**Background**

Trumpet players who take jazz and band work need a B-flat flugelhorn: the trumpet's pitch and three-valve fingering, with a darker tone. This one is for professionals, who play it for hours and care for it themselves. The maker is a small brass-instrument workshop.

**Goals**

- Open notes lie within 15 cents of pitch. The valves lower them by two, one and three semitones, each within 20 cents.
- The horn can be tuned at least 50 cents flat, and the setting holds.
- Low D and low C sharp can be brought down to pitch while playing. This takes no more than 15 N from one finger of the left hand, and the horn returns to normal by itself.
- Each valve needs 1 to 4 N and no more than 17 mm of finger travel.
- Collected water can be emptied between phrases without taking anything off.
- The valves can be oiled without tools.

**Constraints**

- 400 horns a year. This is a premium product: tone and feel come before cost, but tooling must pay back at this volume.
- Mass up to 1.5 kg.
- The case takes a horn 550 mm long, mouthpiece included, with a bell up to 175 mm across.
- Players bring their own mouthpieces with the small flugelhorn shank: taper 1:20, 9 mm at the tip, 24 mm engaged.
- Blowing pressure reaches 0.2 bar. Breath moisture, sweat, oil and grease are always present.
- Nothing may bend for good under 60 N pushed along the mouthpiece, 30 N pulled back on the little-finger rest, or 50 N at the middle of the left-hand pitch control.
- The workshop's tube bender takes neither tapered tube nor bends about as tight as the tube is wide. There are few hands for seaming and hammering tube.

---

**What the pitch asks of the tube**

1. **Sounding length.** The lowest B-flat of the series is 116.5 Hz. In breath-warm air the horn must sound as a tube of 350 / (2 × 116.5) = 1.50 m. A widening tube with a mouthpiece is shorter than it sounds. Mine measures 1,331 mm from mouthpiece rim to bell rim, with the tuning tube out 6 mm.

2. **Valve loops.** One, two and three semitones on 1,500 mm need 89, 184 and 284 mm. The loops add 94, 185 and 294 mm, piston passages included. Valves one and three together add 479 mm where five semitones need 502, so low D is sharp until a slide moves 12 mm. All three add 573 mm where six semitones need 621, so low C sharp asks for 24 mm.

3. **Where the tube widens.** For the dark tone, only the 245 mm from receiver to branch stays narrow. The valves have a 10.5 mm bore, with 10.4 mm in the pistons. From there 1,041 mm widens steadily to the bell.

**Folding it into the case**

4. **Three passes.** Folded once, the tube is still about 665 mm long, too much for a 550 mm case. I fold it twice: forward through the valves, back underneath, and forward again as the bell. The horn is 487 mm long and the bell 155 mm across.

5. **Bows and tight bends.** The branch and bell bow taper, and the crooks and elbows turn on 9 to 12.25 mm radii with 11.45 mm tube. The bender takes neither. Seamed and hammered tube needs hands that the workshop lacks. So these are half tubes in 0.5 mm brass, pressed from laser-cut blanks and brazed along one flat plane. The flare is a body of revolution and is spun.

6. **Holding the thin bell.** Three short 10 mm posts tie the bell to the outer valves and the leadpipe. A post alone would load a small spot of a 0.5 mm wall, so each stands on a rolled 1 mm plate. Two 4 mm rods in soldered sockets tie branch, bell and valve block together.

**Valves that are quick and easy to oil**

7. **Pistons, not rotors.** A rotor needs lapped bearings, a linkage and tools to open it. A piston lifts out once its knurled cap is unscrewed by hand.

8. **Piston diameter.** Three 11 mm passages cross each piston. Two mouths lie 90° apart at one height, and in a 17 mm casing they leave a land just under 1 mm wide on the outside. At 16 mm they would run into each other. The piston is 16.97 mm in a 17 mm bore, in stainless tube with a wall of about 0.6 mm to keep it light.

9. **Spring on top.** A pressed piston leaves 8.5 mm above the bottom cap, but this spring is still 10.5 mm long when compressed. The spring therefore stands in a slotted barrel above the piston, on an acetal guide keyed to the casing. The guide also stops the piston turning. Rate: 70,000 × 0.5⁴ / (8 × 8³ × 12) = 0.089 N/mm. Compressed by 18.5 to 33.5 mm, it gives 1.6 to 3.0 N over a 15 mm stroke.

**Correcting the sharp notes in play**

10. **A sprung lever, not a ring on the slide.** A ring would need a long reach and would not return. A lever beside the casings drives the third slide through a link. It turns 38° and moves the slide 25 mm. A 25 mm short arm would move it only 16 mm and leave low C sharp about 13 cents sharp, so the arm is 38 mm long. The bracket carries the pivot 19 mm ahead of the slide's front leg, which keeps the link within about 7 mm of the slide's centre line. The grip leans forward by only 12°, so its middle stands no more than 47 mm ahead of the third casing. Drawn right out, the slide still engages 24 mm, and its water key hangs 28 mm below the bows, where nothing is in its way. Two bought M3 ball rod ends take up misalignment between the soldered bracket and post.

11. **Return spring.** 1.8 mm wire in about eight turns gives 5.6 N mm per degree. Wound up 45° at rest and 83° at full travel, it gives 250 to 465 N mm. The middle of the grip is 47 mm from the pivot, so the finger feels 5.3 to 9.9 N. Allowing 3 N of slide friction on the 38 mm arm, the total is about 12 N.

12. **Lever strength.** 50 N × 47 mm on 4 mm wire (6.28 mm³) is at most 374 MPa. Annealed stainless would bend, so the wire is hard-drawn.

**Tuning and water**

13. **Tuning at the mouthpiece end.** A 148 mm tuning tube carries the 1:20 receiver and slides in the leadpipe. A slit collar with a thumbscrew clamps it. Fifty cents takes 44 mm of pull, and about 90 mm stays engaged.

14. **Water keys** sit on the first and third crooks and on the front bow. Two springs close each one with 77 N mm. On a crook, 18.4 mm from the pivot, that presses the cork down with 4 N, while 0.2 bar on the 2.4 mm drain pushes back with only 0.1 N. Without a drain the second slide would have to be pulled out, so a push-button water valve of 4 g sits under its crook. It lies across the tube: finger and thumb press it 3 mm without drawing the slide out, with the horn tipped a little to the right, and a spring closes it.

**How each family is made at 400 a year**

- Slide tubes, sleeves and ferrules: drawn tube in stock sizes, nickel silver on the first and third slides and the second's inner tubes. Sleeves have a lead-in at both mouths, and inner tubes are ground to slide.
- Casings: turned and threaded from brass tube, ported in a jig, then reamed and honed after the block is brazed. This asks for one straight through bore.
- Pistons: ported on the mill and ground after their liners are brazed in. The plug and barrel flange are 16.6 mm, well under the ground diameter.
- Caps, stems, buttons, barrels, collar and mouthpiece: turned from free-cutting brass, with thread reliefs and broken edges. The mouthpiece is silver-plated.
- Key levers, saddles, flanges, finger ring and slide post: investment-cast brass, drilled or reamed where they mate.
- Valve guides are moulded. Felts, corks and rubber pads are die-cut. The grip is turned teak.
- Bought: rod ends, M3 screws and nuts, and the push-button water valve. Its end cap, drawn with the body, unscrews, so the plunger stays out while the body is soldered.

**Order of assembly**

1. Braze casings, spacers, knuckles and elbows in a jig. Bore the knuckles flush, then ream and hone the casings.
2. Solder on balusters, fixed slide legs, trigger bracket, leadpipe, collar and the three bell posts.
3. Braze the bell and branch halves. Solder on flare, plates, ferrules, ring and rods, and join them to the block.
4. Solder up the first and second slides in jigs. Solder up the third with its legs standing in the fixed ones, which sets them parallel; then draw it out, lap it and fit its bumper. Solder the water-key saddles and nipples to the crooks and front bow, and the water valve's body under the second slide's crook.
5. Polish and lacquer, with sliding faces masked.
6. Fit water keys, the water valve's plunger and spring, pistons, caps, trigger, link, tuning tube and mouthpiece.
7. Test for leaks, and play.

**Check against the brief**

| Target | Verdict |
|---|---|
| Open notes within 15 cents | to be tested; estimated within 10 |
| Valve intervals within 20 cents | to be tested; 201, 105 and 310 cents on 1,500 mm, but 225 and 346 for valves one and three on the bare 1,331 mm; a sum over the real bore must settle which holds, and both slides get shorter if it is the second |
| 50 cents flat, held | range met; clamp grip to be tested |
| Low D | open until the sum over the real bore is done: 12 mm needed on 1,500 mm, 25 available, but on the bare length the note is already flat |
| Low C sharp | not shown: 24 mm needed on 1,500 mm, 25 available, too little to spare on an estimate; the short arm may have to grow |
| Trigger up to 15 N, self-returning | met at the middle of the grip, (465 + 3 × 38) / 47 = 12 N, and the spring draws the slide home with 250 / 38 = 6.6 N against 3 N of friction; a finger within 39 mm of the pivot needs more than 15 N, a miss on the nearest 16 mm of grip, so the spring must be softer and wound up further |
| Valve force and travel | met, 1.6 to 3.0 N within 1 to 4 N, and 15 mm of the 17 allowed |
| Emptying water | met, by keys on the first and third slides and front bow and a push-button valve under the second slide; that this slide still stays put with the valve's 4 g is to be tested |
| Oiling without tools | met |
| Mass 1.5 kg | met, 1.33 kg |
| Case | met, 487 mm long, 155 mm bell |
| Mouthpiece shank | met, 1:20 over 24 mm |
| Airtight at 0.2 bar | to be tested |
| Breath, sweat, oil and grease | unproven; breath can leach zinc from the C260 leadpipe and tuning tube, so a low-zinc brass has to be considered for both |
| 60 N on mouthpiece | to be tested; the braze in the 1 mm casing wall sees 60 / 36 mm² = 1.7 MPa, but the clamp, which alone holds a drawn-out tuning tube, still needs its sum |
| 30 N on finger ring | to be tested; the solder sees under 1 MPa, the bell wall is not worked out, and has to be |
| 50 N on trigger | lever open: brazing heat softens hard-drawn wire, so it must be shown to keep a yield above 374 MPa, or be thicker; the rest to be tested |
| Cost | not costed; payback of the press, casting and moulding tools at 400 a year must be worked out before release |

Trade-offs that stay open:

- Low F sharp takes the same three valves as low C sharp. I estimate it at 30 cents sharp with 16 mm of slide travel. The full 25 mm lowers it by only about 14 cents more, so the player still lips the other 16, unless the slide gets about 10 mm more travel. The buyer has yet to choose.
- The second slide engages only 16 mm and stays put by the friction of its slightly spread legs.
- The thin bell may dent under a knock of 50 to 60 N, an estimate still to be tested; if it proves right, the wall should be thicker.

design.py (build123d, millimetres) builds the pieces and their assembly, and ends with product, the parts list, where each made piece names the folder of its shop programs. Its other words: bodies: what moves as one, the first standing still; joins: how the copies of a body hold; joints: a tree, each at 0 in the pose drawn; stops: copies that meet at the end of a range; loops: pins that close a linkage; springs: their two ends; order: each copy with the way it comes from, and how far; show: about six seconds of the product at work; stands: false if it is held, hung or bolted down; yearly: how many are made in a year; spec: the ratings, loads, sizes and flows of such a product; turn: leaves its place by turning. Part 1 of 2:

FILE: design.py
"""B-flat flugelhorn: three piston valves, three slides, a third-slide trigger, three water keys and a water valve."""
from functools import cache
from math import acos, asin, atan2, degrees, hypot, sqrt

from build123d import *


# Tubing. The bows taper, and crooks and elbows turn tighter than a tube can be bent: they are pressed halves, brazed
# Their ends are drawn as they are after sizing by hand to their ferrules
WALL, BORE = 0.5, 10.5
SLEEVE_D = 12.5
SLEEVE_BORE = SLEEVE_D - 2 * WALL
PLAY, GLUE, LAP, END_GAP = 0.05, 0.1, 3, 0.5  # room for grease or solder, and for glue; soldered overlap; gap past a sliding tube
BUTT = 0.25  # gap at the end of a trimmed tube or a sawn rod
TUBE_D = SLEEVE_BORE - PLAY
EDGE, BEVEL, RELIEF = 0.3, 0.5, 1  # broken edges, small and large; width of thread reliefs
LEAD_IN = 0.2  # close fits go in over a broken edge, or over this where the wall is thin or the lap short
ROD_D, FLANGE_D, WAIST_R = 4, 6, 1  # stays, braces and trigger rods
BELL_BRACE_D, PLATE_T, PLATE_WRAP, PLATE_CORNER = 10, 1, 90, 4  # a plate under each bell brace spreads a knock over the thin wall
PLATES = ((26, PLAY), (26, PLAY), (16, 0.2))  # length, and solder under the middle; they are bedded on the bell by hand
SCREW, SCREW_PITCH, FINE_PITCH = 3, 0.5, 0.5  # caps and stems have knurled rims and short fine threads

# Valve block
PITCH, STROKE = 24.5, 15
VALVE_X = (-PITCH, 0, PITCH)
PORT_Z, STEP, RISE = 120, 5, 18  # the low ports; the high through port and the upper slide port above them
BEARINGS = ((180, 0, 225), (0, 180, 270), (180, 0, 315))  # of the high, the low and the upper port of each valve
CASING_D, CASING_BORE, CASING_Z, CASING_L = 19, 17, 87, 80.5
COPE_R = CASING_BORE / 2  # the knuckles go in square-cut, at any angle, and are bored flush once the block is brazed
CAP_D, CAP_H, CAP_EDGE, BOTTOM_CAP_H = 21, 5, 0.6, 6
BEAD_D, BEAD_H = 20.6, 1  # the bottom cap screws up against this bead
BALUSTER_L, SCORE_Z, SCORE_R = 45.5, 40.5, 0.5
BALUSTER_LAP, BALUSTER_THREAD, CAP_SPIGOT, CAP_FLOOR, CAP_RELIEF_D, VENT_D = 6, 5, 4, 1.5, 19.2, 4
SPACER_Z = 156.5
END_REACH, SECOND_REACH = 18, 11.5  # straight knuckles, from the casing's axis

# Piston: a thin tube with three liners brazed across it, open from the spring barrel to the vent in its plug
PISTON_D, PISTON_BORE, PISTON_FOOT, PISTON_TOP = CASING_BORE - 0.03, 15.8, -8.5, 42
LINER_D, LINER_WALL, LINER_END_D = 11, 0.3, 16.9
TURNS = ((-1, 0), (12.6, 0.13), (26.5, 0.025))  # where the passages turn: height, and share of the way from the axis to their mouths
TONGUE_Y, TONGUE_H, TICK = 6.5, 2, 1  # the tongue keys the barrel's flat; one, two or three ticks in it tell the pistons apart
LID_D, LID_SPIGOT, LID_T, PLUG_H, PLUG_POCKET, PLUG_BEVEL = 16.6, 1.5, 1, 1.5, 14, 1  # the plug and the barrel's flange, which run clear of the casing

# Spring barrel, guide and spring. Unequal slots take the guide one way round, and its one tooth stands in the casing's notch
BARREL_D, BARREL_L, BARREL_THREAD, SLOT_Z, SLOT_L = 12, 37, 10, 14, 24
GUIDE_L, GUIDE_H, LUGS, GUIDE_STEP, GUIDE_PLAY, TOOTH, NOTCH, PIP = 18.3, 2.5, (3, 2), -4, 0.2, 2.5, 2, (7, 1.5)
SPRING_D, SPRING_WIRE, SPRING_COILS, SPRING_FREE = 8.5, 0.5, 12, 44
STEM_SPIGOT, STEM_FLANGE_D, STEM_FLANGE_H, FELT_T = 3.5, 13, 2, 2
STUD_L = 5

STEM_D, STEM_HOLE = 5, 5.4
BUTTON_D, BUTTON_H, BUTTON_R = 17, 2.8, 0.8
PAD_D, PAD_HOLE, PAD_T, PAD_RECESS = 18, 6, 1, 1.2
BALUSTER_Z = CASING_Z + CASING_L - BALUSTER_LAP
CAP_Z = BALUSTER_Z + BALUSTER_L
GUIDE_Z = CASING_Z + CASING_L
STEM_Z = PORT_Z + PISTON_TOP + BARREL_L
PAD_Z = CAP_Z + CAP_H - PAD_RECESS
BUTTON_Z = PAD_Z + PAD_T + STROKE
SPRING_Z = GUIDE_Z + GUIDE_H
SPRING_L = STEM_Z - STEM_SPIGOT - SPRING_Z

# Slides. With their piston passages they add 185, 94 and 294 mm: two semitones, one and three
SLIDE_Y, ELBOW_R, CROOK_R = -PITCH, 12, PITCH / 2
SHORT_TOP, LONG_TOP = PORT_Z - ELBOW_R, PORT_Z + RISE - ELBOW_R
FIRST_X, FIRST_Z, THIRD_X, THIRD_Z, SECOND_Y = -1.5 * PITCH, 81, 1.5 * PITCH, 26.5, -32  # centres of the crooks
FIRST_END, THIRD_REAR_END, THIRD_FRONT_END = FIRST_Z + 2 * LAP, 79.5, 53  # where the fixed legs end
SLIDE_BRACE_Z, BAND_D, BAND_H = 98.5, 14, 2.5
BUMPER_T, BUMPER_BORE, SECOND_LAP = 1, 11, 2
SPRUNG = 0.06  # the legs of slides 1 and 2 are spread by hand until they press on their sleeves and stay put

# Leadpipe and mouthpiece
LEAD_Z, COLLAR_X, TUNING_L = PORT_Z + STEP, -183, 148
COLLAR_D, COLLAR_L = 15, 13
JAW_L, SLIT, CROSS_CUT, CUT_PAST, COLLAR_SEAT = 6.5, 1.5, 0.8, 2, 5
LUG_X, LUG_Z, LUG_T, LUG_REACH, LUG_R, LUG_HOLE = 10, 3.5, 10, 14, 4, 3.2  # clamp lugs on the far side
THUMB_D, THUMB_H, THUMB_NECK, THUMB_L = 11, 3.5, 6, 13  # its chamfered tip stands above the collar
FERRULE_L, FERRULE_D = 11, 13.5
SHANK_TIP, SHANK_TAPER, SHANK_IN = 9, 1 / 20, 24  # small flugelhorn shank, 1:20
SHANK_WEDGE = 0.3
RECEIVER_D, RECEIVER_L = 13.5, 8
TUNING_BORE, TUNING_CONE = 8.9, 15  # the tuning tube is narrow, and opens to the valves' bore at its end
MOUTHPIECE_L, SHANK_L, RIM_D, RIM_L, BOWL_R = 69, 28, 26, 6, 37
GRAIN = ((12, 28), (13, 29), (13, 30.5), (12, 31.5), (12, 38), (13, 39), (13, 40.5), (12, 41.5))  # diameter, height
CUP_D, CUP_DEPTH, THROAT_D, BITE_R = 16.6, 17, 4.4, 1.7
BACKBORE_D, BACKBORE_L = 8.2, 48  # one taper from the shank's tip to the throat

# Branch and bell: a straight, bends (radius, angle), a straight; then (distance, diameter) along them
# With the mouthpiece, and the tuning tube out 6 mm, the tenths of these diameters tune the open notes within 10 cents
BRANCH_RUN = (101, ((48.5, 150), (76, 28)), 78.5)
BRANCH_D = ((0, 11.3), (35, 12.1), (100, 12.4), (170, 13.2), (240, 14.4), (300, 15), (344, 15.55))
BELL_RUN = (115, ((84, 90), (88.5, 90)), 234.5)
BELL_D = ((0, 16.2), (17, 16.4), (55, 17.4), (100, 18.6), (170, 20.2), (260, 23.7), (360, 29.2), (440, 35),
          (520, 42.3), (570, 48.4), (600, 54), (621, 58.8))
BELL_TILT, BELL_LEAN = 2, 11
FLARE = ((33.2, 23), (40.3, 47), (49, 61.5), (61, 71.5))  # radius, height; spun apart and brazed into the bow
FLARE_LAP, JOGGLE = 4, 1.5  # the throat steps in by one wall and nests in the bow
FLARE_L, FLARE_SLOPE, MOUTH_D, RIM_WIRE = 76.5, 0.125, 155, 2.5
RIM_ROLL, RIM_HEM, RIM_HOOP = 280, 7, 359.5  # the edge: angle rolled round the wire, and width before; the wire's hoop
BODY_FERRULE_D, FERRULE_EDGE, BELL_SEAT, BRANCH_SEAT = 17.5, 0.2, (16.5, 17), (15.7, 7)  # seats: bore, length
FERRULE_SCORE = 3  # a turned line round the branch's seat
RING_X, RING_D, RING_LIFT, RING_BAND, RING_FOOT = 52, 25, 0.1, (2, 5), (34, 9)
STAY_X, STRUT_X = (97, 143), 43  # where the stay's line meets the axes of branch and bell; the upright strut
FOOT_T, FOOT, SMALL_FOOT, SOCKET_D, SOCKET_H, SOCKET_DEPTH = 1.2, (17, 8.5), (10.5, 8.5), 5.6, 8, 4

# Trigger, in the lever's plane about its pivot
PIVOT, TRIGGER_SWING = Vector(68, -52, 68.5), 38
LEVER_EYE, LEVER_CRANK, LEVER_KNEE = Vector(-36, 13, -12.5), Vector(-7.5, 8), Vector(5, 6.5)  # the short arm is cranked in toward the slide
LEVER_R, LEVER_NECK, GRIP_LEAN = 10, 15, 12
GRIP_D, GRIP_L, GRIP_HOLE = 11.5, 49, 35
BALL_D, EYE_L, EYE_FLOOR, EYE_FLAT = 8, 8.5, 4.5, 2.5
HUB_D, WEB_H, WEB_T, HUB_BACK, HUB_FRONT, TAIL_X, TAIL_W, PEG_D, PEG_Y, PEG_L = 9, 8, 3.2, 19.5, 2.5, -6, 3, 3, 5.5, 4.5
FORK_X, FORK_Y, FORK_FLOOR, FORK_T, FORK_R, SIDE_PLAY = (-8, 4.5), (-10.2, 4.5), -7.2, 4, 3, 0.1
BRACKET_ARM = 13  # carries the fork out from the slide's fixed leg, to make room for the short arm
HEAD, DRIVER_SLOT = (7, 1.8), (1, 0.7)
PIVOT_THREAD, PIN_HOLE = 5, 2.5  # the pivot screws into the outer cheek, and its tip lies in a blind hole
POST_D, POST_HUG, POST_DROP, POST_TAP = 7, 4.5, 3, 7
# Link: two bought M3 ball rod ends take up what the soldered bracket and post are out of line
RACE_D, RACE_T, JOINT_BALL, JOINT_W, JOINT_TILT, ROD_END_D, ROD_END_L, ROD_END_THREAD = 9, 3, 6, 4, 5, 5, 11, 6
LINK_STUD, LINK_IN = 8.5, 5
SCREW_L, SCREW_HEAD, SCREW_KEY, NUT_AF, NUT_H = 10, (5.7, 1.65), 2, 5.5, 1.5  # ISO 7380 and ISO 4035
# Torsion springs: wire, coil radius, whole turns, tip of the fixed leg, end of the moving leg, preload angle
TRIGGER_SPRING = (1.8, 5.9, 8, Vector(-7.5, FORK_FLOOR + 0.9), Vector(5.9, 7.5), 45)
RIGHT_SPRING, LEFT_SPRING = ((0.9, 2.75, 3, Vector(-4, -4.55), hook, 23) for hook in (Vector(-4, -1.05), Vector(-5.5, -1.2)))  # a pair on each water key
COIL_GAP = 0.07

# Water keys; heights are above the tube's outer curve
KEY_H, ARM_H, ARM_D, KEY_HUB_D, KEY_HUB_L, TOUCH = 6, 7, 3, 4, 12.2, (8, 1.6)
SADDLE_L, SADDLE_GAP, SADDLE_T, CHEEK_W, CHEEK_T, KEY_HEAD = 9, 12.6, 1, 5, 1.6, (3.6, 1.4)
KEY_SCREW, KEY_PITCH, KEY_THREAD, KEY_PIN = 2, 0.4, 3.4, 2.6  # the screw locks with its shoulder on the thick cheek
KEY_PIN_L = SADDLE_GAP + CHEEK_T + EDGE
SADDLE_BACK, SADDLE_FRONT = -SADDLE_GAP / 2 - KEY_THREAD, SADDLE_GAP / 2 + CHEEK_T
KEY_SPRING_Z = KEY_HUB_L / 2 - SIDE_PLAY - RIGHT_SPRING[0] / 2
KEY_SPRING_L = KEY_SPRING_Z + ARM_D / 4
NIPPLE_D, NIPPLE_H = 5, 2.5
DRAIN_D, DRAIN_BORE, DRAIN_SPIGOT, NIPPLE_BEVEL = 3.5, 2.4, 0.8, 1
KEY_CUP_D, KEY_CUP_H = 8.7, (3, 6.6)
CORK_D, CORK_T, CORK_H = 6.5, 3, 2.1  # the nipple sinks into the cork
CROOK_KEY = (CROOK_R, TUBE_D / 2, 50, 40, 17.7)  # bend radius, tube radius; angles of cup and touch piece; opening
BOW_KEY = (BRANCH_RUN[1][0][0], 7, 17, 23.5, 11.8)
CROOK_KEY_AT, BOW_KEY_AT = 10, 132  # the pivot's angle from the bottom of a crook, and from the top of the bow

# Push-button water valve under the second slide's crook: bought, and laid across the tube with its button in front
WATER_ANGLE, WATER_LIFT, WATER_D, WATER_L, WATER_WALL, WATER_FOOT_D = -20, 4.5, 7, 14, 1, 6
PLUNGER_D, PLUNGER_PRESS = 5, 3
PLUNGER_WAIST, PLUNGER_STEM, PLUNGER_POCKET = (3, 2.6), (3.5, 5), (3.4, 4)  # diameter, length
WATER_SPRING = (3.2, 2.4)
WATER_ROOM = WATER_L / 2 - WATER_WALL
WATER_R = RISE / 2 + TUBE_D / 2 + WATER_LIFT  # from the middle of the bend to the plunger's axis

UPRIGHT, ALONG_X, FLIPPED = Rot(90, 0, 0), Rot(0, 90, 0), Rot(180, 0, 0)
ON_BASE = (Align.CENTER, Align.CENTER, Align.MIN)


# Shapes that several pieces share

def outline(*points):
    """Half the section of a round piece, from (diameter, height) points."""
    with BuildSketch(Plane.XZ) as half:
        Polygon(*[(d / 2, z) for d, z in points], align=None)
    return half.sketch


def stud(d, pitch, length, z=0):
    """Outline points of a thread that hangs from a shoulder at z, with its chamfer and relief."""
    root, neck = d - 1.4 * pitch, z - RELIEF
    return (0, z - length), (root, z - length), (d, z - length + 0.7 * pitch), (d, neck), (root, neck), (root, z)


def drum(d, low, high, edge=EDGE):
    """Outline points of a cylinder with both edges broken."""
    return (d - 2 * edge, low), (d, low + edge), (d, high - edge), (d - 2 * edge, high)


def sliding_face(length):
    """Outline points of an inner tube, with a lead-in at its tip."""
    return (TUBE_D, 0), (TUBE_D, length - 5 * LEAD_IN), (TUBE_D - 2 * LEAD_IN, length)


def tube(d, bore, length):
    with BuildPart() as part:
        with BuildSketch():
            Circle(d / 2)
            if bore:
                Circle(bore / 2, mode=Mode.SUBTRACT)
        extrude(amount=length)
    return part.part


def slide_tube(length):
    with BuildPart() as part:
        revolve(outline((BORE, 0), *sliding_face(length), (BORE, length)), Axis.Z)
    return part.part


def bore(plane, d, depth):
    """Cuts a flat-bottomed hole into the piece that is being built."""
    add(Solid.make_cylinder(d / 2, depth, plane), mode=Mode.SUBTRACT)


def countersink(plane, d, size=EDGE):
    """Gives a hole a lead-in; the plane lies on its mouth and looks into it."""
    add(Solid.make_cone(d / 2 + size, d / 2, size, plane), mode=Mode.SUBTRACT)


def sleeve(length, d=SLEEVE_D, hole=SLEEVE_BORE, lead_in=EDGE):
    """An outer tube, with a lead-in at both mouths."""
    with BuildPart() as part:
        add(tube(d, hole, length))
        for end in Plane.XY, -Plane.XY.offset(length):
            countersink(end, hole, lead_in)
    return part.part


def rod(length):
    with BuildPart() as part:
        Cylinder(ROD_D / 2, length, align=ON_BASE)
        chamfer(part.edges().filter_by(GeomType.CIRCLE), BEVEL)
    return part.part


def run(first, bends, last, start=(0, 0), heading=(1, 0)):
    """A centre line: a straight, right-hand bends and a straight."""
    with BuildLine() as line:
        edge = PolarLine(start, first, direction=heading)
        for radius, angle in bends:
            edge = JernArc(edge @ 1, edge % 1, radius, -angle)
        PolarLine(edge @ 1, last, direction=edge % 1)
    return line.wire()


def across(path, place):
    return Plane(path @ place, x_dir=Vector(0, 0, 1).cross(path % place), z_dir=path % place)


def along(path, section, size):
    """A section swept along a centre line at one diameter, or lofted to a table of (distance, diameter)."""
    if not isinstance(size, tuple):
        return Solid.sweep(across(path, 0) * section(size), path)
    taper = Edge.make_spline([Vector(row) for row in size])
    return Solid.make_loft([across(path, k / 100) * section((taper @ (k / 100)).Y).outer_wire() for k in range(101)])


def half_ring(d):
    with BuildSketch() as ring:
        with BuildLine():
            outer, inner = CenterArc((0, 0), d / 2, 0, 180), CenterArc((0, 0), d / 2 - WALL, 0, 180)
            Line(outer @ 0, inner @ 0)
            Line(outer @ 1, inner @ 1)
        make_face()
    return ring.face()


def half_tube(path, size, side, drain=None, coped=False):
    with BuildPart() as part:
        add(along(path, half_ring, size))
        if drain:
            bore(drain, DRAIN_D, TUBE_D)
        if coped:
            Cylinder(COPE_R, 2 * TUBE_D, rotation=(90, 0, 0), mode=Mode.SUBTRACT)
        if side < 0:
            mirror(about=Plane.XY, mode=Mode.REPLACE)
    return part.part


def brace_flanges(gap, near_r, far_r, d):
    """Where a brace's flanges begin and end along its axis."""
    sag = [r - sqrt(r ** 2 - d ** 2 / 4) for r in (near_r, far_r)]
    return -sag[0] - EDGE, WALL, gap - WALL, gap + sag[1] + EDGE


def brace(gap, near_r, far_r, twist=0, d=FLANGE_D):
    """A post between two tubes, coped to both; the slim ones have a waist."""
    start, low, high, end = brace_flanges(gap, near_r, far_r, d)
    with BuildPart() as part:
        with BuildSketch(Plane.XZ):
            with Locations((0, start)):
                Rectangle(d / 2, end - start, align=Align.MIN)
            if d == FLANGE_D:
                with Locations((d / 2, gap / 2)):
                    SlotOverall(high - low, 2 * WAIST_R, rotation=90, mode=Mode.SUBTRACT)
        revolve(axis=Axis.Z)
        for place, r in (Pos(0, 0, -near_r), near_r), (Pos(0, 0, gap + far_r) * Rot(0, 0, twist), far_r):
            with Locations(place * UPRIGHT):
                Cylinder(r, 2 * d, mode=Mode.SUBTRACT)
    return part.part


def plate(r, length):
    """A brace's plate, rolled about z."""
    with BuildPart() as part:
        with BuildSketch(Plane.XZ), Locations((r + PLATE_T / 2, 0)):
            Rectangle(PLATE_T, length)
        revolve(axis=Axis.Z, revolution_arc=PLATE_WRAP)
        fillet(part.edges().sort_by(SortBy.LENGTH)[:4], PLATE_CORNER)
    return part.part


def foot(size, r, lean=None, drilled=False):
    """An oval flange on a tube that lies along x; with a lean, it has a socket for a rod."""
    with BuildPart() as part:
        with BuildSketch():
            Ellipse(size[0] / 2, size[1] / 2)
        extrude(amount=r, both=True)
        seat = Pos(0, 0, -r) * ALONG_X
        with Locations(seat):
            Cylinder(r + FOOT_T, 2 * size[0], mode=Mode.INTERSECT)
        if lean is not None:
            with Locations(Rot(0, lean, 0) * Pos(0, 0, -LAP)):
                Cone(ROD_D, SOCKET_D / 2, SOCKET_H + LAP, align=ON_BASE)
        if drilled:
            bore(Plane(Rot(0, lean, 0)).offset(SOCKET_H - SOCKET_DEPTH), ROD_D + PLAY, SOCKET_DEPTH)
        with Locations(seat):
            Cylinder(r, 2 * size[0], mode=Mode.SUBTRACT)
    return part.part


def winding(wire, r, turns, tip, hook, preload):
    """A torsion spring's first angle, wrap angle, pitch and hook radius."""
    first = degrees(atan2(tip.Y, tip.X) + acos(r / tip.length))
    last = degrees(atan2(hook.Y, hook.X) - acos(r / hook.length))
    return first, 360 * turns + (last - first) % 360, wire + COIL_GAP, 2 * wire


def leg_end(spring, hooked_to=None):
    """Where a torsion spring's moving leg ends: level with the last turn, or at the height of its hook."""
    first, wrap, pitch, hook_r = winding(*spring)
    return spring[4] + (0, 0, hooked_to or pitch * wrap / 360)


def torsion_spring(spring, hooked_to=None):
    """A leg, a coil, and a leg that may end in a hook along the axis."""
    wire, r, turns, tip, hook, preload = spring
    first, wrap, pitch, hook_r = winding(*spring)
    corner = leg_end(spring)
    with BuildPart() as part:
        with BuildLine():
            coil = Helix(pitch, corner.Z, r, mode=Mode.PRIVATE).rotate(Axis.Z, first)
            leg = Line(tip, coil @ 0)
            add(coil)
            if hooked_to:
                FilletPolyline(coil @ 1, corner, leg_end(spring, hooked_to), radius=hook_r)
            else:
                Line(coil @ 1, corner)
        with BuildSketch(Plane(tip, z_dir=leg % 0)):
            Circle(wire / 2)
        sweep()
    return part.part


def slotted_screw(head, *shank):
    with BuildPart() as part:
        revolve(outline(*shank, (head[0], 0), *drum(head[0], 0, head[1], BEVEL)[2:], (0, head[1])), Axis.Z)
        with Locations((0, 0, head[1])):
            Box(head[0], DRIVER_SLOT[0], 2 * DRIVER_SLOT[1], mode=Mode.SUBTRACT)
    return part.part


# Valves

def ports(valve):
    """The high and low through ports, and the lower and upper slide ports, each looking outward."""
    high, low, upper = BEARINGS[valve]
    return [Plane(Pos(0, 0, z) * Rot(0, 0, a) * Location(Plane.YZ)) for a, z in ((high, STEP), (low, 0), (270, 0), (upper, RISE))]


def passages(valve):
    """A piston's half passages as (turn, mouth, other mouth): straight on at rest, into and out of the slide when pressed."""
    high, low, lower, upper = (port.offset(CASING_BORE / 2).origin for port in ports(valve))
    up, found = Vector(0, 0, STROKE), []
    for (z, share), (a, b) in zip(TURNS, ((high, low), sorted((low + up, lower + up), key=lambda p: -p.X), (high + up, upper + up))):
        turn = Vector(share * (a.X + b.X) / 2, share * (a.Y + b.Y) / 2, z)
        found += (turn, a, b), (turn, b, a)
    return found


def ticks(valve):
    return [(2 * n - valve) * TICK for n in range(valve + 1)]

def casing(valve):
    with BuildPart() as part:
        bead = CAP_SPIGOT + BEAD_H
        revolve(outline((CASING_BORE, 0), *stud(CASING_D, FINE_PITCH, CAP_SPIGOT, CAP_SPIGOT)[1:], (BEAD_D, CAP_SPIGOT),
                        *drum(BEAD_D, 0, bead)[2:], (CASING_D, bead), (CASING_D, CASING_L),
                        (CASING_BORE + 2 * LEAD_IN, CASING_L), (CASING_BORE, CASING_L - LEAD_IN)), Axis.Z)
        for port in ports(valve):
            bore(Plane(Pos(0, 0, PORT_Z - CASING_Z) * port.location), SLEEVE_BORE, CASING_D)
        with Locations((-CASING_BORE / 2, 0, CASING_L)):
            Box(4, LUGS[1] + GUIDE_PLAY, 2 * NOTCH, mode=Mode.SUBTRACT)
    return part.part


def piston(valve):
    with BuildPart() as part:
        add(Pos(0, 0, PISTON_FOOT) * Rot(0, 0, 90) * tube(PISTON_D, PISTON_BORE, PISTON_TOP + TONGUE_H - PISTON_FOOT))
        with Locations((0, TONGUE_Y - CASING_D / 2, PISTON_TOP)):
            Box(CASING_D, CASING_D, TONGUE_H, align=ON_BASE, mode=Mode.SUBTRACT)
        with Locations(*[(x, TONGUE_Y, PISTON_TOP + TONGUE_H) for x in ticks(valve)]):
            Box(TICK, CASING_D, 2 * TICK, mode=Mode.SUBTRACT)
        for turn, mouth, other in passages(valve):
            bore(Plane(turn, z_dir=mouth - turn), LINER_D + PLAY, CASING_D)
    return part.part

def liner(turn, mouth, other):
    with BuildPart() as part:
        with BuildSketch(Plane(turn, z_dir=mouth - turn)):
            Circle(LINER_D / 2)
            Circle(LINER_D / 2 - LINER_WALL, mode=Mode.SUBTRACT)
        extrude(amount=PISTON_D, both=True)
        split(bisect_by=Plane(turn, z_dir=(mouth - turn).normalized() - (other - turn).normalized()))
        Cylinder(LINER_END_D / 2, 2 * PISTON_TOP, rotation=(0, 0, 90), mode=Mode.INTERSECT)  # the braze over its end is ground with the piston
    return part.part


def make_first_casing(): return casing(0)
def make_second_casing(): return casing(1)
def make_third_casing(): return casing(2)
def make_first_piston(): return piston(0)
def make_second_piston(): return piston(1)
def make_third_piston(): return piston(2)
def make_high_through_liner(): return liner(*passages(0)[0])
def make_low_through_liner(): return liner(*passages(0)[1])
def make_front_lower_liner(): return liner(*passages(0)[2])
def make_rear_lower_liner(): return liner(*passages(0)[3])
def make_first_upper_liner(): return liner(*passages(0)[4])
def make_second_upper_liner(): return liner(*passages(1)[4])
def make_third_upper_liner(): return liner(*passages(2)[4])


def make_piston_plug():
    spigot, floor = PISTON_BORE - PLAY, LID_T - PLUG_H
    with BuildPart() as part:
        revolve(outline((VENT_D, -PLUG_H), *drum(LID_D, -PLUG_H, 0, PLUG_BEVEL)[:2], (LID_D, 0), (spigot, 0),
                        *drum(spigot, 0, LID_SPIGOT)[2:], (PLUG_POCKET, LID_SPIGOT), (PLUG_POCKET, floor), (VENT_D, floor)), Axis.Z)
    return part.part


def make_baluster():
    with BuildPart() as part:
        revolve(outline((0, 0), *drum(CAP_D, 0, BALUSTER_L), (0, BALUSTER_L)), Axis.Z)
        bore(Plane.XY, CASING_D - FINE_PITCH, BALUSTER_L)
        bore(Plane.XY, CASING_D + PLAY, BALUSTER_LAP)
        countersink(Plane.XY, CASING_D + PLAY)
        bore(Plane.XY.offset(BALUSTER_L - BALUSTER_THREAD), CASING_D, BALUSTER_THREAD)
        with Locations((0, 0, SCORE_Z)):
            Torus((CAP_D + SCORE_R) / 2, SCORE_R, mode=Mode.SUBTRACT)
    return part.part


def make_top_cap():
    with BuildPart() as part:
        revolve(outline(*stud(CASING_D, FINE_PITCH, CAP_SPIGOT), *drum(CAP_D, 0, CAP_H, CAP_EDGE), (0, CAP_H)), Axis.Z)
        with Locations((0, 0, CAP_H)):
            CounterBoreHole(STEM_HOLE / 2, PAD_D / 2, PAD_RECESS)
    return part.part


def make_bottom_cap():
    with BuildPart() as part:
        revolve(outline((0, 0), *drum(CAP_D, 0, BOTTOM_CAP_H), (0, BOTTOM_CAP_H)), Axis.Z)
        with Locations((0, 0, BOTTOM_CAP_H)):
            CounterBoreHole(VENT_D / 2, CASING_D / 2, BOTTOM_CAP_H - CAP_FLOOR)
        bore(Plane.XY.offset(CAP_FLOOR), CAP_RELIEF_D, RELIEF)
    return part.part


def barrel_blank():
    spigot, inside = PISTON_BORE - PLAY, BARREL_THREAD - FINE_PITCH
    with BuildPart() as part:
        revolve(outline((inside, -LID_SPIGOT), *drum(spigot, -LID_SPIGOT, 0)[:2], (spigot, 0), (LID_D, 0), (LID_D, LID_T),
                        (BARREL_D, LID_T), (BARREL_D, BARREL_L), (inside, BARREL_L)), Axis.Z)
    return part.part


def make_spring_barrel():
    with BuildPart() as part:
        add(barrel_blank())
        bore(Plane.XY.offset(BARREL_L - STUD_L), BARREL_THREAD, STUD_L)
        split(bisect_by=Plane.XZ.offset(PLAY - TONGUE_Y))
        for side, lug in zip((1, -1), LUGS):
            with BuildSketch(Plane.YZ), Locations((0, SLOT_Z)):
                SlotOverall(SLOT_L, lug + GUIDE_PLAY, rotation=90)
            extrude(amount=side * BARREL_D, mode=Mode.SUBTRACT)
    return part.part


def make_valve_guide():
    with BuildPart() as part:
        with BuildSketch():
            Rectangle(GUIDE_L + 1, LUGS[1])
            with Locations((GUIDE_STEP, 0)):
                Rectangle(GUIDE_L, LUGS[0], align=(Align.MIN, Align.CENTER))
        extrude(amount=GUIDE_H)
        with BuildSketch(), Locations((-GUIDE_L / 2, 0)):
            Rectangle(2 * TOOTH, LUGS[1])
        extrude(amount=-NOTCH)
        Cylinder(GUIDE_L / 2, 2 * GUIDE_H, rotation=(0, 0, 90), mode=Mode.INTERSECT)
        with BuildSketch(Plane.XY.offset(GUIDE_H)):  # centres the spring
            SlotOverall(PIP[0], LUGS[1])
        extrude(amount=PIP[1], taper=5)
    return part.part


def make_stem():
    length = BUTTON_Z - STEM_Z
    with BuildPart() as part:
        revolve(outline(*stud(BARREL_THREAD, FINE_PITCH, STEM_SPIGOT), *drum(STEM_FLANGE_D, 0, STEM_FLANGE_H),
                        (STEM_D, STEM_FLANGE_H), (STEM_D, length), (0, length)), Axis.Z)
        with Locations((0, 0, length)):
            CounterBoreHole((SCREW - SCREW_PITCH) / 2, SCREW / 2, STUD_L + 1, STUD_L + 3)
    return part.part


def make_button():
    with BuildPart() as part:
        revolve(outline(*stud(SCREW, SCREW_PITCH, STUD_L), (BUTTON_D, 0), (BUTTON_D, BUTTON_H), (0, BUTTON_H)), Axis.Z)
        fillet(part.edges().filter_by(GeomType.CIRCLE).group_by(SortBy.RADIUS)[-1], BUTTON_R)
    return part.part


def make_valve_spring(): return tube(SPRING_D, SPRING_D - 2 * SPRING_WIRE, SPRING_L)
def make_stem_felt(): return tube(STEM_FLANGE_D, STEM_D, FELT_T)
def make_cap_pad(): return tube(PAD_D, PAD_HOLE, PAD_T)


# Knuckles and slides

def knuckle(reach, *casings):
    with BuildPart() as part:
        revolve(outline((BORE, 0), *drum(TUBE_D, 0, reach, LEAD_IN), (BORE, reach)), Axis.Z)
        with Locations(*[Pos(0, 0, z) * UPRIGHT for z in casings]):
            Cylinder(COPE_R, 2 * TUBE_D, mode=Mode.SUBTRACT)
    return part.part


LOWER_ELBOW, UPPER_ELBOW = (run(reach - ELBOW_R, [(ELBOW_R, 90)], LAP - BUTT) for reach in (PITCH, hypot(PITCH, SLIDE_Y)))
CROOK, SECOND_CROOK = (run(lap - BUTT, [(r, 180)], lap - BUTT, (r, lap - BUTT), (0, -1)) for r, lap in ((CROOK_R, LAP), (RISE / 2, SECOND_LAP)))
CROOK_DRAIN = Plane(Rot(0, 0, CROOK_KEY[2] - CROOK_KEY_AT) * UPRIGHT).offset(CROOK_R)
SECOND_DRAIN = Plane(Rot(0, 0, WATER_ANGLE) * ALONG_X).offset(RISE / 2)


def make_end_knuckle(): return knuckle(END_REACH - BUTT, 0)
def make_second_knuckle(): return knuckle(SECOND_REACH, 0)
def make_middle_knuckle(): return knuckle(PITCH, 0, PITCH)
def make_lower_elbow_right(): return half_tube(LOWER_ELBOW, TUBE_D, 1, coped=True)
def make_lower_elbow_left(): return half_tube(LOWER_ELBOW, TUBE_D, -1, coped=True)
def make_upper_elbow_right(): return half_tube(UPPER_ELBOW, TUBE_D, 1, coped=True)
def make_upper_elbow_left(): return half_tube(UPPER_ELBOW, TUBE_D, -1, coped=True)
def make_crook_right(): return half_tube(CROOK, TUBE_D, 1, CROOK_DRAIN)
def make_crook_left(): return half_tube(CROOK, TUBE_D, -1, CROOK_DRAIN)
def make_second_crook_right(): return half_tube(SECOND_CROOK, TUBE_D, 1, SECOND_DRAIN)
def make_second_crook_left(): return half_tube(SECOND_CROOK, TUBE_D, -1, SECOND_DRAIN)
def make_first_long_sleeve(): return sleeve(LONG_TOP - FIRST_END)
def make_first_short_sleeve(): return sleeve(SHORT_TOP - FIRST_END)
def make_first_long_tube(): return slide_tube(LONG_TOP - FIRST_END - END_GAP)
def make_first_short_tube(): return slide_tube(SHORT_TOP - FIRST_END - END_GAP)
def make_second_sleeve(): return sleeve(-SECOND_Y - SECOND_REACH - SECOND_LAP)
def make_second_tube(): return slide_tube(-SECOND_Y - SECOND_REACH - SECOND_LAP - END_GAP)
def make_second_ferrule(): return sleeve(2 * SECOND_LAP, lead_in=LEAD_IN)
def make_first_ferrule(): return sleeve(2 * LAP)
def make_third_front_sleeve(): return sleeve(LONG_TOP - THIRD_FRONT_END)
def make_third_front_tube(): return slide_tube(LONG_TOP - THIRD_Z - 2 * LAP - END_GAP)
def make_third_front_ferrule(): return sleeve(THIRD_FRONT_END - BUMPER_T - THIRD_Z)
# The third slide's rear leg is reversed: its sleeve moves over a fixed tube
def make_third_rear_sleeve(): return sleeve(THIRD_REAR_END - END_GAP - THIRD_Z)
def make_third_rear_tube(): return slide_tube(SHORT_TOP - THIRD_Z - 2 * LAP - END_GAP)
def make_third_rear_ferrule(): return sleeve(SHORT_TOP - THIRD_REAR_END)
def make_slide_bumper(): return tube(BAND_D, BUMPER_BORE, BUMPER_T)


def make_leg_band():
    with BuildPart() as part:
        revolve(outline((SLEEVE_D + PLAY, 0), *drum(BAND_D, 0, BAND_H), (SLEEVE_D + PLAY, BAND_H)), Axis.Z)
        countersink(-Plane.XY.offset(BAND_H), SLEEVE_D + PLAY, LEAD_IN)
    return part.part


CASING_SPACER = (PITCH - CASING_D, CASING_D / 2, CASING_D / 2)
SLIDE_BRACE = (PITCH - SLEEVE_D, SLEEVE_D / 2, SLEEVE_D / 2)


def make_casing_spacer(): return brace(*CASING_SPACER)
def make_slide_brace(): return brace(*SLIDE_BRACE)


# Leadpipe

LEADPIPE_X, INLET_X = COLLAR_X + COLLAR_L - COLLAR_SEAT, FERRULE_L / 2 - PITCH - END_REACH
RECEIVER_X = COLLAR_X - RECEIVER_L
TAPER_L = SHANK_IN + (SHANK_TIP - TUNING_BORE) / SHANK_TAPER


def make_leadpipe(): return sleeve(INLET_X - LEADPIPE_X)
def make_inlet_ferrule(): return sleeve(FERRULE_L, FERRULE_D, SLEEVE_D + PLAY, LEAD_IN)
def make_outlet_ferrule(): return sleeve(FERRULE_L, FERRULE_D)


def make_tuning_tube():
    with BuildPart() as part:
        revolve(outline((SHANK_TIP + SHANK_IN * SHANK_TAPER, 0), *sliding_face(TUNING_L), (BORE, TUNING_L),
                        (TUNING_BORE, TUNING_L - TUNING_CONE), (TUNING_BORE, TAPER_L)), Axis.Z)
    return part.part


def make_receiver():
    """The ring that backs the tuning tube's tapered mouth."""
    with BuildPart() as part:
        revolve(outline((SLEEVE_BORE, 0), *drum(RECEIVER_D, 0, RECEIVER_L, BEVEL), (SLEEVE_BORE, RECEIVER_L)), Axis.Z)
        countersink(-Plane.XY.offset(RECEIVER_L), SLEEVE_BORE)
    return part.part


def make_mouthpiece():
    top, lip = MOUTHPIECE_L, (RIM_D - CUP_D) / 2 - BITE_R
    straights = ((THROAT_D, top - CUP_DEPTH), (THROAT_D, BACKBORE_L), (BACKBORE_D, 0), (SHANK_TIP, 0), (SHANK_TIP + SHANK_L * SHANK_TAPER, SHANK_L), *GRAIN)
    with BuildPart() as part:
        with BuildSketch(Plane.XZ):
            with BuildLine():
                shank = Polyline(*[(d / 2, z) for d, z in straights])
                bowl = RadiusArc(shank @ 1, (RIM_D / 2, top - RIM_L), BOWL_R)
                band = Line(bowl @ 1, (RIM_D / 2, top - lip))
                edge = JernArc(band @ 1, (0, 1), lip, 90)
                rim = JernArc(edge @ 1, (-1, 0), BITE_R, 90)
                cup = TangentArc(rim @ 1, (CUP_D / 4, top - 0.8 * CUP_DEPTH), tangent=(0, -1))
                Line(cup @ 1, shank @ 0)
            make_face()
        revolve(axis=Axis.Z)
    return part.part


def collar_blank():
    with BuildPart() as part:
        revolve(outline((0, 0), *drum(COLLAR_D, 0, COLLAR_L, BEVEL), (0, COLLAR_L)), Axis.Z)
        with Locations((0, 0, BEVEL)):
            Cylinder(LUG_REACH, JAW_L - BEVEL, align=ON_BASE)
        with Locations((0, 0, COLLAR_L)):
            CounterBoreHole(SLEEVE_BORE / 2, (SLEEVE_D + PLAY) / 2, COLLAR_SEAT)
        countersink(-Plane.XY.offset(COLLAR_L), SLEEVE_D + PLAY)
    return part.part


def make_clamp_collar():
    with BuildPart() as part:
        add(collar_blank())
        countersink(Plane.XY, SLEEVE_BORE)
        with BuildSketch() as lugged:
            Circle(COLLAR_D / 2)
            Rectangle(2 * LUG_REACH, LUG_T, align=(Align.MIN, Align.CENTER))
            fillet(lugged.vertices().filter_by_position(Axis.X, 0, LUG_X), LUG_R)
        extrude(amount=COLLAR_L, mode=Mode.INTERSECT)
        with Locations((COLLAR_D / 2, 0, 0)):
            Box(COLLAR_D, SLIT, 2 * JAW_L, mode=Mode.SUBTRACT)
        with Locations((COLLAR_D - CUT_PAST, 0, JAW_L)):  # frees the jaws from the soldered half
            Box(2 * COLLAR_D, 2 * COLLAR_D, CROSS_CUT, align=ON_BASE, mode=Mode.SUBTRACT)
        for way, d in (1, SCREW), (-1, LUG_HOLE):
            bore(Plane((LUG_X, 0, LUG_Z), z_dir=(0, way, 0)), d, LUG_T)
    return part.part


def make_thumbscrew():
    top = THUMB_NECK + THUMB_H
    with BuildPart() as part:
        revolve(outline(*stud(SCREW, SCREW_PITCH, THUMB_L), (STEM_D, 0), (STEM_D, THUMB_NECK), *drum(THUMB_D, THUMB_NECK, top, BEVEL), (0, top)), Axis.Z)
    return part.part


# Branch and bell

BRANCH, BELL = run(*BRANCH_RUN), run(*BELL_RUN, (-BUTT, 0), (-1, 0))
BRANCH_AT = Pos(PITCH + END_REACH, 0, PORT_Z) * UPRIGHT
BELL_AT = Pos((BRANCH_AT * Pos(BRANCH @ 1)).position) * Rot(0, -BELL_TILT, 0) * Rot(90 + BELL_LEAN, 0, 0)
FLARE_AT = BELL_AT * Pos(BELL @ 1) * ALONG_X
BOW_CENTRE = Pos(BRANCH_RUN[0], -BOW_KEY[0])
BOW_DRAIN = Plane(BOW_CENTRE * Rot(0, 0, 180 - BOW_KEY_AT - BOW_KEY[2]) * UPRIGHT).offset(BOW_KEY[0])
RIM_R, ROLL_R = (MOUTH_D - RIM_WIRE) / 2 - WALL, (RIM_WIRE + WALL) / 2


def make_branch_right(): return half_tube(BRANCH, BRANCH_D, 1, BOW_DRAIN)
def make_branch_left(): return half_tube(BRANCH, BRANCH_D, -1, BOW_DRAIN)
def make_bell_bow_right(): return half_tube(BELL, BELL_D, 1)
def make_bell_bow_left(): return half_tube(BELL, BELL_D, -1)


def flare_line():
    """The middle of the flare's wall, from its lap in the bow up to the rim."""
    slope, flush = Vector(FLARE_SLOPE, 1), Vector((BELL_D[-1][1] - WALL) / 2, 0)
    nested = flush - (WALL + PLAY, 0)
    with BuildLine() as line:
        Line(nested - slope * FLARE_LAP, nested)
        Spline(nested, flush + slope * JOGGLE, tangents=(slope, slope))
        Spline(flush + slope * JOGGLE, *FLARE, (RIM_R, FLARE_L), tangents=(slope, (1, 0)))
    return line.wire()


def make_bell_flare(rolled=True):
    with BuildPart() as part:
        with BuildSketch(Plane.XZ):
            with BuildLine():
                flare = flare_line()
                add(flare)
                if rolled:
                    JernArc(flare @ 1, flare % 1, ROLL_R, -RIM_ROLL)
                else:
                    PolarLine(flare @ 1, RIM_HEM, 0)
            trace(line_width=WALL)
        revolve(axis=Axis.Z)
    return part.part


def make_rim_wire():
    with BuildPart() as part:
        with BuildSketch(Plane.XZ), Locations((RIM_R, 0)):
            Circle(RIM_WIRE / 2)
        revolve(axis=Axis.Z, revolution_arc=RIM_HOOP)
    return part.part


def make_body_ferrule():
    with BuildPart() as part:
        revolve(outline((0, -BELL_SEAT[1]), *drum(BODY_FERRULE_D, -BELL_SEAT[1], BRANCH_SEAT[1], FERRULE_EDGE), (0, BRANCH_SEAT[1])), Axis.Z)
        bore(Plane.XY, *BRANCH_SEAT)
        bore(-Plane.XY, *BELL_SEAT)
        with Locations((0, 0, FERRULE_SCORE)):
            Torus((BODY_FERRULE_D + SCORE_R) / 2, SCORE_R, mode=Mode.SUBTRACT)
    return part.part


@cache
def bell_skin():
    return BELL_AT * along(BELL, lambda d: Face(Wire.make_circle(d / 2)), BELL_D)


def axis_point(place, x):
    """The point at x on the z axis of a place."""
    plane = Plane(place)
    return plane.origin + plane.z_dir * ((x - plane.origin.X) / plane.z_dir.X)


def foot_place(skin, inside, toward):
    """Where a line from a tube's axis leaves it: the foot's place, the tube's radius and the line's lean."""
    way = (toward - inside).normalized()
    point, normal = max(skin.find_intersection_points(Axis(inside, way)), key=lambda hit: hit[0].dot(way))
    plane = Plane(point, x_dir=Vector(1, 0, 0) - normal * normal.X, z_dir=normal)
    return plane.location, (point - inside).dot(normal), degrees(asin(way.dot(plane.x_dir)))

@cache
def feet():
    stay = Vector(STAY_X[0], 0, PORT_Z), axis_point(FLARE_AT, STAY_X[1])
    strut = axis_point(BELL_AT * ALONG_X, STRUT_X), Vector(STRUT_X, 0, PORT_Z)
    ring = axis_point(FLARE_AT, RING_X)
    return {"branch": foot_place(BRANCH_AT * make_branch_right(), *stay), "bell": foot_place(bell_skin(), *stay[::-1]),
            "lower": foot_place(BELL_AT * ALONG_X * make_body_ferrule(), *strut),
            "upper": (Pos(STRUT_X, 0, PORT_Z - FERRULE_D / 2) * FLIPPED, FERRULE_D / 2, 0),
            "ring": foot_place(bell_skin(), ring, ring + (0, 0, 1))}


def rod_between(*names):
    """The place and length of a rod between the sockets of two feet."""
    a, b = (feet()[name][0].position for name in names)
    floor = SOCKET_H - SOCKET_DEPTH + BUTT
    return Plane(a, z_dir=b - a).offset(floor).location, (b - a).length - 2 * floor

@cache
def bell_braces():
    """The braces that bridge the shortest way to the bell from valves 1 and 3 and the leadpipe: place and sizes of each post and its plate."""
    lines = [(Edge.make_line((x, 0, BALUSTER_Z), (x, 0, CAP_Z)), CAP_D / 2) for x in VALVE_X[::2]]
    lines.append((Edge.make_line((LEADPIPE_X, 0, LEAD_Z), (FIRST_X, 0, LEAD_Z)), SLEEVE_D / 2))
    found = []
    for (line, r), (length, gap) in zip(lines, PLATES):
        span, near, far = line.distance_to_with_closest_points(bell_skin())
        bell_r, centre, _ = (BELL_AT * BELL).distance_to_with_closest_points(far)
        plane = Plane(near, x_dir=(line % 0).cross(far - near), z_dir=far - near).offset(r)
        way = (BELL_AT * BELL).tangent_at(centre)
        twist = degrees(atan2(-way.dot(plane.x_dir), way.dot(plane.y_dir)))
        plate_r = round(bell_r + WALL, 1)  # suits the wider end of the cone under it
        plate_at = plane.offset(span - r - gap + plate_r).location * Rot(0, 0, twist) * UPRIGHT * Rot(0, 0, -90 - PLATE_WRAP / 2)
        found.append((plane.location, (span - r - gap - PLATE_T, r, plate_r + PLATE_T, twist, BELL_BRACE_D), plate_at, (plate_r, length)))
    return found


def make_rear_bell_brace(): return brace(*bell_braces()[0][1])
def make_front_bell_brace(): return brace(*bell_braces()[1][1])
def make_leadpipe_brace(): return brace(*bell_braces()[2][1])
def make_rear_brace_plate(): return plate(*bell_braces()[0][3])
def make_front_brace_plate(): return plate(*bell_braces()[1][3])
def make_leadpipe_brace_plate(): return plate(*bell_braces()[2][3])
def make_branch_flange(drilled=True): return foot(FOOT, *feet()["branch"][1:], drilled)
def make_bell_flange(drilled=True): return foot(FOOT, *feet()["bell"][1:], drilled)
def make_lower_flange(drilled=True): return foot(SMALL_FOOT, *feet()["lower"][1:], drilled)
def make_upper_flange(drilled=True): return foot(SMALL_FOOT, *feet()["upper"][1:], drilled)
def make_stay(): return rod(rod_between("branch", "bell")[1])
def make_strut(): return rod(rod_between("lower", "upper")[1])


def make_finger_ring():
    with BuildPart() as part:
        add(foot(RING_FOOT, feet()["ring"][1]))
        with BuildSketch(Plane.YZ), Locations((0, RING_D + RING_LIFT - RING_BAND[0] / 2)):
            RectangleRounded(RING_BAND[1], RING_BAND[0], 0.6)
        revolve(axis=Axis((0, 0, RING_D / 2 + RING_LIFT), (0, 1, 0)))
    return part.part


# Trigger

TRIGGER_AT = Pos(PIVOT) * UPRIGHT
EYE_WAY, GRIP_WAY = (LEVER_CRANK - LEVER_EYE).normalized(), Vector(0, 1).rotate(Axis.Z, -GRIP_LEAN)
LEVER = (LEVER_EYE + EYE_WAY * EYE_FLOOR, LEVER_CRANK, LEVER_KNEE, LEVER_KNEE + GRIP_WAY * (LEVER_NECK + GRIP_HOLE))
GRIP_AT = Plane(LEVER_KNEE, z_dir=GRIP_WAY).offset(LEVER_NECK).location
EYE_AT = Plane(LEVER_EYE, x_dir=EYE_WAY.cross(Vector(0, 0, 1)), z_dir=EYE_WAY).location
EYE_SEAT = Plane(EYE_AT.inverse() * Pos(LEVER_EYE - (0, 0, EYE_FLAT)))
FIXED_LEG = Vector(2 * PITCH - PIVOT.X, 0, PIVOT.Y - SLIDE_Y)
FORK_BACK, FORK_FRONT = -HUB_BACK - SIDE_PLAY, HUB_FRONT + SIDE_PLAY
BRACKET_FOOT, BRACKET_TOP = FIXED_LEG.Z + 2, FORK_FRONT + FORK_T
PIVOT_L = BRACKET_TOP - FORK_BACK + PIN_HOLE - END_GAP
LINK_TOP = (TRIGGER_AT * Pos(LEVER_EYE - (0, 0, EYE_FLAT + JOINT_W / 2))).position
LINK_FOOT = Vector(THIRD_X, LINK_TOP.Y, THIRD_Z - POST_DROP)
LINK_ENDS = [Plane(a, x_dir=(0, way, 0), z_dir=b - a).location for a, b, way in ((LINK_TOP, LINK_FOOT, 1), (LINK_FOOT, LINK_TOP, -1))]
LINK_L = (LINK_TOP - LINK_FOOT).length
LINK_ROD_L = LINK_L - 2 * (ROD_END_L - LINK_IN)
POST_L = SLIDE_Y - LINK_FOOT.Y - JOINT_W / 2


def make_trigger_lever():
    with BuildPart() as part:
        with BuildLine():
            FilletPolyline(*LEVER, radius=LEVER_R)
        with BuildSketch(Plane(EYE_AT).offset(EYE_FLOOR)):
            Circle(ROD_D / 2)
        sweep()
        chamfer(part.faces().filter_by(GeomType.PLANE).edges(), BEVEL)
    return part.part


def make_trigger_hub(drilled=True):
    tail = Vector(TAIL_X, FORK_FLOOR + TAIL_W / 2).rotate(Axis.Z, -TRIGGER_SWING)  # meets the bracket's floor at full travel
    peg = Vector(TRIGGER_SPRING[1] + (TRIGGER_SPRING[0] + PEG_D) / 2, PEG_Y)  # the spring's leg bears on it
    with BuildPart() as part:
        with BuildSketch():
            Circle(HUB_D / 2)
            with Locations(tail):
                Circle(TAIL_W / 2)
            with Locations(peg):
                Circle(PEG_D / 2 + BEVEL)
            make_hull()
            Rectangle(HUB_D - 1, WEB_H, align=(Align.CENTER, Align.MIN))
        extrude(amount=WEB_T / 2, both=True)
        with BuildSketch(Plane.XY.offset(-HUB_BACK)):  # arbor of the spring
            Circle(HUB_D / 2)
        extrude(amount=HUB_BACK + HUB_FRONT)
        with BuildSketch(), Locations(peg):
            Circle(PEG_D / 2)
        extrude(amount=-PEG_L)
        add(make_trigger_lever(), mode=Mode.SUBTRACT)
        if drilled:
            Hole((ROD_D + PLAY) / 2)
    return part.part


def make_trigger_bracket():
    (left, right), (low, high) = FORK_X, FORK_Y
    with BuildPart() as part:
        with BuildSketch(Plane.XY.offset(BRACKET_FOOT)), Locations((left, low)):
            RectangleRounded(right - left, high - low, FORK_R, align=Align.MIN)
        extrude(amount=BRACKET_TOP - BRACKET_FOOT)
        with BuildSketch(Plane.XY.offset(BRACKET_FOOT)), Locations((left - BRACKET_ARM, low)):
            RectangleRounded(BRACKET_ARM - left, high - low, FORK_R, align=Align.MIN)
        extrude(amount=FORK_BACK - BRACKET_FOOT)
        with Locations((left, FORK_FLOOR, FORK_BACK)):
            Box(right - left, high - low, FORK_FRONT - FORK_BACK, align=Align.MIN, mode=Mode.SUBTRACT)
        with Locations(Pos(FIXED_LEG) * UPRIGHT):
            Cylinder(SLEEVE_D / 2, -2 * low, mode=Mode.SUBTRACT)
        bore(Plane.XY, PIVOT_THREAD, BRACKET_TOP)
        bore(-Plane.XY, ROD_D + PLAY, PIN_HOLE - FORK_BACK)
    return part.part


def eye_blank():
    r, neck = BALL_D / 2, SOCKET_D / 2
    with BuildPart() as part:
        with BuildSketch(Plane.XZ):
            with BuildLine():
                nose, back = CenterArc((0, 0), r, 0, -70), CenterArc((0, 0), r, 0, degrees(acos(neck / r)))
                Polyline(back @ 1, (neck, EYE_L), (0, EYE_L), (0, (nose @ 1).Y), nose @ 1)
            make_face()
        revolve(axis=Axis.Z)
    return part.part


def make_tapped_rod_end():
    with BuildPart() as part:
        add(eye_blank())
        split(bisect_by=EYE_SEAT)
        bore(Plane.XY.offset(EYE_FLOOR), ROD_D + PLAY, EYE_L)
        bore(EYE_SEAT, SCREW, 2 * BALL_D)
    return part.part


def make_rod_end():
    with BuildPart() as part:
        Cylinder(RACE_D / 2, RACE_T, rotation=(0, 90, 0))
        with BuildSketch(Plane.XY.offset(ROD_END_L)):
            Circle(ROD_END_D / 2)
        extrude(amount=-ROD_END_THREAD - 1)
        Sphere((JOINT_BALL + PLAY) / 2, rotation=(0, 90, 0), mode=Mode.SUBTRACT)
        bore(Plane.XY.offset(ROD_END_L - ROD_END_THREAD), SCREW, ROD_END_THREAD)
    return part.part


def make_rod_end_ball():
    with BuildPart() as part:
        Sphere(JOINT_BALL / 2)
        Box(2 * JOINT_BALL, 2 * JOINT_BALL, JOINT_W, mode=Mode.INTERSECT)
        Hole((SCREW + PLAY) / 2)
    return part.part


def make_link_rod():
    end = stud(SCREW, SCREW_PITCH, LINK_STUD, LINK_STUD) + ((ROD_D, LINK_STUD),)
    with BuildPart() as part:
        revolve(outline(*end, *[(d, LINK_ROD_L - z) for d, z in end[::-1]]), Axis.Z)
    return part.part


def make_link_screw():
    with BuildPart() as part:
        Cylinder(SCREW_HEAD[0] / 2, SCREW_HEAD[1], align=ON_BASE)
        fillet(part.edges().sort_by(Axis.Z)[-1], 1.3)
        with BuildSketch():
            Circle(SCREW / 2)
        extrude(amount=-SCREW_L)
        with BuildSketch(Plane.XY.offset(BEVEL)):
            RegularPolygon(SCREW_KEY / 2, 6, major_radius=False)
        extrude(amount=SCREW_HEAD[1], mode=Mode.SUBTRACT)
    return part.part


def make_link_nut():
    with BuildPart() as part:
        with BuildSketch():
            RegularPolygon(NUT_AF / 2, 6, major_radius=False)
            Circle(SCREW / 2, mode=Mode.SUBTRACT)
        extrude(amount=NUT_H)
    return part.part


def make_slide_post(drilled=True):
    side = POST_HUG + BEVEL
    with BuildPart() as part:
        with BuildSketch():  # the foot fills the crook's throat, and leads the link's force into both legs
            with Locations((0, POST_DROP)):
                Circle(CROOK_R - sqrt(TUBE_D ** 2 / 4 - POST_HUG ** 2))
            Rectangle(PITCH, PITCH, align=(Align.CENTER, Align.MIN), mode=Mode.SUBTRACT)
        extrude(amount=side, both=True)
        with Locations((0, 0, -side)):
            Cylinder(POST_D / 2, POST_L + side, align=ON_BASE)
        with Locations((0, POST_DROP)):
            Torus(CROOK_R, TUBE_D / 2, mode=Mode.SUBTRACT)
        if drilled:
            with Locations((0, 0, POST_L)):
                CounterBoreHole((SCREW - SCREW_PITCH) / 2, SCREW / 2, POST_TAP, POST_TAP + 2)
    return part.part


def make_trigger_grip():
    with BuildPart() as part:
        Cylinder(GRIP_D / 2, GRIP_L, align=ON_BASE)
        fillet(part.edges().filter_by(GeomType.CIRCLE), 1.5)
        bore(Plane.XY, ROD_D + GLUE, GRIP_HOLE)
    return part.part


def make_pivot_screw():
    pin = (0, -PIVOT_L), *drum(ROD_D, -PIVOT_L, 0)[:2], (ROD_D, -FORK_T)  # the thread's chamfer ends inside the cheek, clear of the hub
    return slotted_screw(HEAD, *pin, *stud(PIVOT_THREAD, FINE_PITCH, FORK_T)[2:])


def make_trigger_spring(): return torsion_spring(TRIGGER_SPRING)


# Water keys, about their pivot: x toward the cup, y away from the tube

def on_key(key, angle, height):
    """A place at an angle round the bend and a height above the tube, with z outward."""
    return Pos(0, -key[0] - key[1] - KEY_H) * Rot(0, 0, -angle) * Pos(0, key[0] + key[1] + height) * Rot(-90, 0, 0)
